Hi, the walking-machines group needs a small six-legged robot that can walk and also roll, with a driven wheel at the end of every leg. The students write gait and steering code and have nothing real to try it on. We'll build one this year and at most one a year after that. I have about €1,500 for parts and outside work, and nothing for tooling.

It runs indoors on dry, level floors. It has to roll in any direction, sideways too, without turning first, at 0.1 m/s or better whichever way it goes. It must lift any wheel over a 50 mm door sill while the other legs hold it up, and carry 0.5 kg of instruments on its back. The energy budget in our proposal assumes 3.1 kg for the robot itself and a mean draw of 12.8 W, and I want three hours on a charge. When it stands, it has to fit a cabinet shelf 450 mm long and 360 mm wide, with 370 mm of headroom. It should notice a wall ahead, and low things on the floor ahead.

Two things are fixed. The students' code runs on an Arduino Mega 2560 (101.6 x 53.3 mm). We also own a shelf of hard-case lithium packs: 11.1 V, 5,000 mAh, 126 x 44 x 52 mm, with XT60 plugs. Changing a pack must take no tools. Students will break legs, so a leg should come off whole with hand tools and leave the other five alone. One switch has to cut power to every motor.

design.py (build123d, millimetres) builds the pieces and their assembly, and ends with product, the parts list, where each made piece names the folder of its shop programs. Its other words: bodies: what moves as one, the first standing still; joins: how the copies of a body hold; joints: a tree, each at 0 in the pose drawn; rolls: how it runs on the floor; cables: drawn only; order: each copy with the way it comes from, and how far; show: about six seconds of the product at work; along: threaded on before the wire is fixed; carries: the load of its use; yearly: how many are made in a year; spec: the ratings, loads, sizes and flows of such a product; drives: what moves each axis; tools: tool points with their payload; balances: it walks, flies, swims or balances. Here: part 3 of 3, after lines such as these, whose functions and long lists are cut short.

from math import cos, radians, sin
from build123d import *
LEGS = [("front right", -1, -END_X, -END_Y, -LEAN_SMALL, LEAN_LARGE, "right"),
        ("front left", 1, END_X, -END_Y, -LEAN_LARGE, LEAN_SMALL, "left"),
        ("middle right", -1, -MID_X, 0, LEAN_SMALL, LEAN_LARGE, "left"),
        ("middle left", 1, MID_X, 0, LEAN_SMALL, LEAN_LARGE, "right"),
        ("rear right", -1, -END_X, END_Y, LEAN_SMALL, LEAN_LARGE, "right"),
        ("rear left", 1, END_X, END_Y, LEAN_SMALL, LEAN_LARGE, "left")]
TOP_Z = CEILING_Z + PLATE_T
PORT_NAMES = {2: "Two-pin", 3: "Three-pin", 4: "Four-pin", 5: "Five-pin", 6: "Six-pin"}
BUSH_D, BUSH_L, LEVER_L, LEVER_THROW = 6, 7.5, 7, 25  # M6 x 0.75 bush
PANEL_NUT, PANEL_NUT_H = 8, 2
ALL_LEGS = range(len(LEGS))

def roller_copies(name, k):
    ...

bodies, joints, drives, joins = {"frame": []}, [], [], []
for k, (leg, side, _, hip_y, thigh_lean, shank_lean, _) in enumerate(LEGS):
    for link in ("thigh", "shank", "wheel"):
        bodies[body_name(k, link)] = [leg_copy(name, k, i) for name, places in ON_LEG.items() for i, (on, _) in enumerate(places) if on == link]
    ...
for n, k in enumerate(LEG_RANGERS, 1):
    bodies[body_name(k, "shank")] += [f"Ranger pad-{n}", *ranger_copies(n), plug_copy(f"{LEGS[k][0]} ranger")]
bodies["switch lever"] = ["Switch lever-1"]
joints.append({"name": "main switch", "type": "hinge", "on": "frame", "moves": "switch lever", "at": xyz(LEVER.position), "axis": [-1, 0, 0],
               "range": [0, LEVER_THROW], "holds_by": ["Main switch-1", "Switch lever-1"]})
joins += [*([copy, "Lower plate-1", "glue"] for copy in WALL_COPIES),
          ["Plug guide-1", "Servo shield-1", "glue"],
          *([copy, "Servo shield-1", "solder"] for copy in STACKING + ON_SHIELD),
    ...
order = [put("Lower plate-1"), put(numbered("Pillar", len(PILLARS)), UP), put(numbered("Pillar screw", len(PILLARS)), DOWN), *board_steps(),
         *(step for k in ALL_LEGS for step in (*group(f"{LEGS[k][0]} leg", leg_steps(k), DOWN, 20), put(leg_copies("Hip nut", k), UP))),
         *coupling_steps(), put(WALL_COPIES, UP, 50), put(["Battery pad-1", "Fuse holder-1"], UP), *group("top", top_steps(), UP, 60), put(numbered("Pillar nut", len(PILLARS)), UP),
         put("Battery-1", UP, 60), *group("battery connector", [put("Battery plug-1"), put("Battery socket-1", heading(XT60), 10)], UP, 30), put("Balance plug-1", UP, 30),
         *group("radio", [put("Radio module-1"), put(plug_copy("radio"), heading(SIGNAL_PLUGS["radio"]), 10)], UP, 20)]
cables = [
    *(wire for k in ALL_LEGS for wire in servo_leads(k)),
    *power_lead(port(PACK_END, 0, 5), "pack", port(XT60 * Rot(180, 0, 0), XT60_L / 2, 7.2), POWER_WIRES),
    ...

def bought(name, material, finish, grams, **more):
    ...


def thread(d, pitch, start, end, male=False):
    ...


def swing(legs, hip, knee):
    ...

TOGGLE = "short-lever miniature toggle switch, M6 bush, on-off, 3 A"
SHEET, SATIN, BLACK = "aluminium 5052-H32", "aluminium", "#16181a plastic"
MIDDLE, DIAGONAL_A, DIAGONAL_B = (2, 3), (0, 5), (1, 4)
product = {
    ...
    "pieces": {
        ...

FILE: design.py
        "Battery pad": bought("self-adhesive hook-and-loop pad 100 x 36", "fabric", "black fabric", 3),
        "Controller": bought("microcontroller board Arduino Mega 2560, 7 to 12 V", "FR4", "#12707d plastic", 37),
        "Inertial module": bought("inertial module GY-521 (MPU-6050), 5 V", "FR4", "#1d4f91 plastic", 2),
        "Current sensor": bought("Hall current sensor module ACS712, 20 A, 5 V", "FR4", "#1d4f91 plastic", 5),
        "Regulator": bought("step-down regulator module 6 V 15 A with heat sink", "FR4", BLACK, 30),
        "Radio module": bought("Bluetooth radio module HC-05, 5 V", "FR4", "#8d968f plastic", 3.5),
        "Stacking header": bought("shield pin strip, 8 ways, 0.1 inch", "brass pins in pbt", BLACK, 0.5),
        **{f"{name} header": bought(f"shrouded pin header Molex SL, {ways} ways, 2.54 mm, 3 A", "brass pins in pbt", BLACK, ways / 5) for ways, name in PORT_NAMES.items()},
        **{f"{name} plug": bought(f"keyed latching crimp plug Molex SL, {ways} ways, 2.54 mm, 3 A", "pbt", BLACK, (ways + 2) / 10) for ways, name in PORT_NAMES.items()},
        "Servo header": bought("servo pin strip, 3 rows of 18, 0.1 inch", "brass pins in pbt", BLACK, 3.3),
        "Terminal block": bought("terminal block, 2 poles, pcb 5.08 mm, 2.5 mm2, 24 A", "brass clamps in pa6", "#2a6fc9 plastic", 3.5),
        "Servo plug": bought("keyed servo plug Futaba J, 3 ways, 2.54 mm, 3 A", "pbt", BLACK, 0.4),
        "Coupling plug": bought("keyed servo plug JR, 3 ways, 2.54 mm, 3 A", "pbt", BLACK, 0.4),
        "Coupling socket": bought("keyed in-line servo socket JR, 3 ways, 2.54 mm, 3 A", "pbt", BLACK, 0.7),
        "Signal plug": bought("crimp plug, 4 ways, 2.54 mm, 3 A", "pbt", BLACK, 0.5),
        "Battery": bought("lithium polymer battery pack 3S, 11.1 V, 5000 mAh, hard case, balance lead", "ABS", "#26232b plastic", 380),
        "Battery plug": bought("XT60 plug, 60 A", "pa6", "#e8c020 plastic", 3.5),
        "Battery socket": bought("XT60 socket, 60 A", "pa6", "#e8c020 plastic", 3.5),
        "Balance plug": bought("balance plug JST XH, 4 ways", "pa6", "white plastic", 0.4),
        "Fuse holder": bought("straight in-line holder for a mini blade fuse, 14 AWG, with 20 A fuse and adhesive pad", "pa6", BLACK, 6),
        "Switch label": bought("engraved self-adhesive label 44 x 28 x 1: Before switching off, set body on support. Emergency: hands out of legs and from under body",
                               "ABS", "#e8c020 plastic", 1.3),
        "Main switch": bought(TOGGLE, "brass", "nickel plated", 3.4, threads=[thread(BUSH_D, 0.75, (0, 0, 0.5), (0, 0, BUSH_L), True)]),
        "Switch lever": bought(TOGGLE, "brass", "chrome", 0.5),
        "Switch nut": bought("thin panel nut M6x0.75, hexagon 8, 2 thick, brass", "brass", "nickel plated", 0.45, threads=[thread(BUSH_D, 0.75, (0, 0, 0), (0, 0, PANEL_NUT_H))]),
    },
    "bodies": bodies,
    "joins": joins,
    "joints": joints,
    "drives": drives,
    "balances": True,  # it walks; with no brakes, the legs fold when the power is off
    "rolls": {"along": [0, -1, 0], "wheels": [[f"{LEGS[k][0]} wheel", *roller_copies("Roller tyre", k)] for k in ALL_LEGS]},
    "tools": [{"on": "Top plate-1", "at": [0, 0, TOP_Z], "payload_kg": 0.5}],
    "carries": [{"on": ["Top plate-1"], "newtons": 5}],
    "cables": cables,
    "order": order,
    "show": [
        {"move": {"roll": 140}, "seconds": 1},  # on six wheels
        {"move": swing(MIDDLE, 50, -90), "seconds": 0.6},
        {"move": {"roll": 280}, "seconds": 1},  # on four
        {"move": swing(MIDDLE, 0, 0), "seconds": 0.6},
        {"move": {**swing(DIAGONAL_A, 45, -80), "roll": 320}, "seconds": 0.7},  # stepping as it rolls
        {"move": {**swing(DIAGONAL_A, 0, 0), "roll": 360}, "seconds": 0.7},
        {"move": {**swing(DIAGONAL_B, 45, -80), "roll": 400}, "seconds": 0.7},
        {"move": {**swing(DIAGONAL_B, 0, 0), "roll": 440}, "seconds": 0.7},
    ],
    "spec": {"size": [400, None, None], "grams": 3100, "volts": 11.1, "watts": 12.8, "run_hours": 3},
}
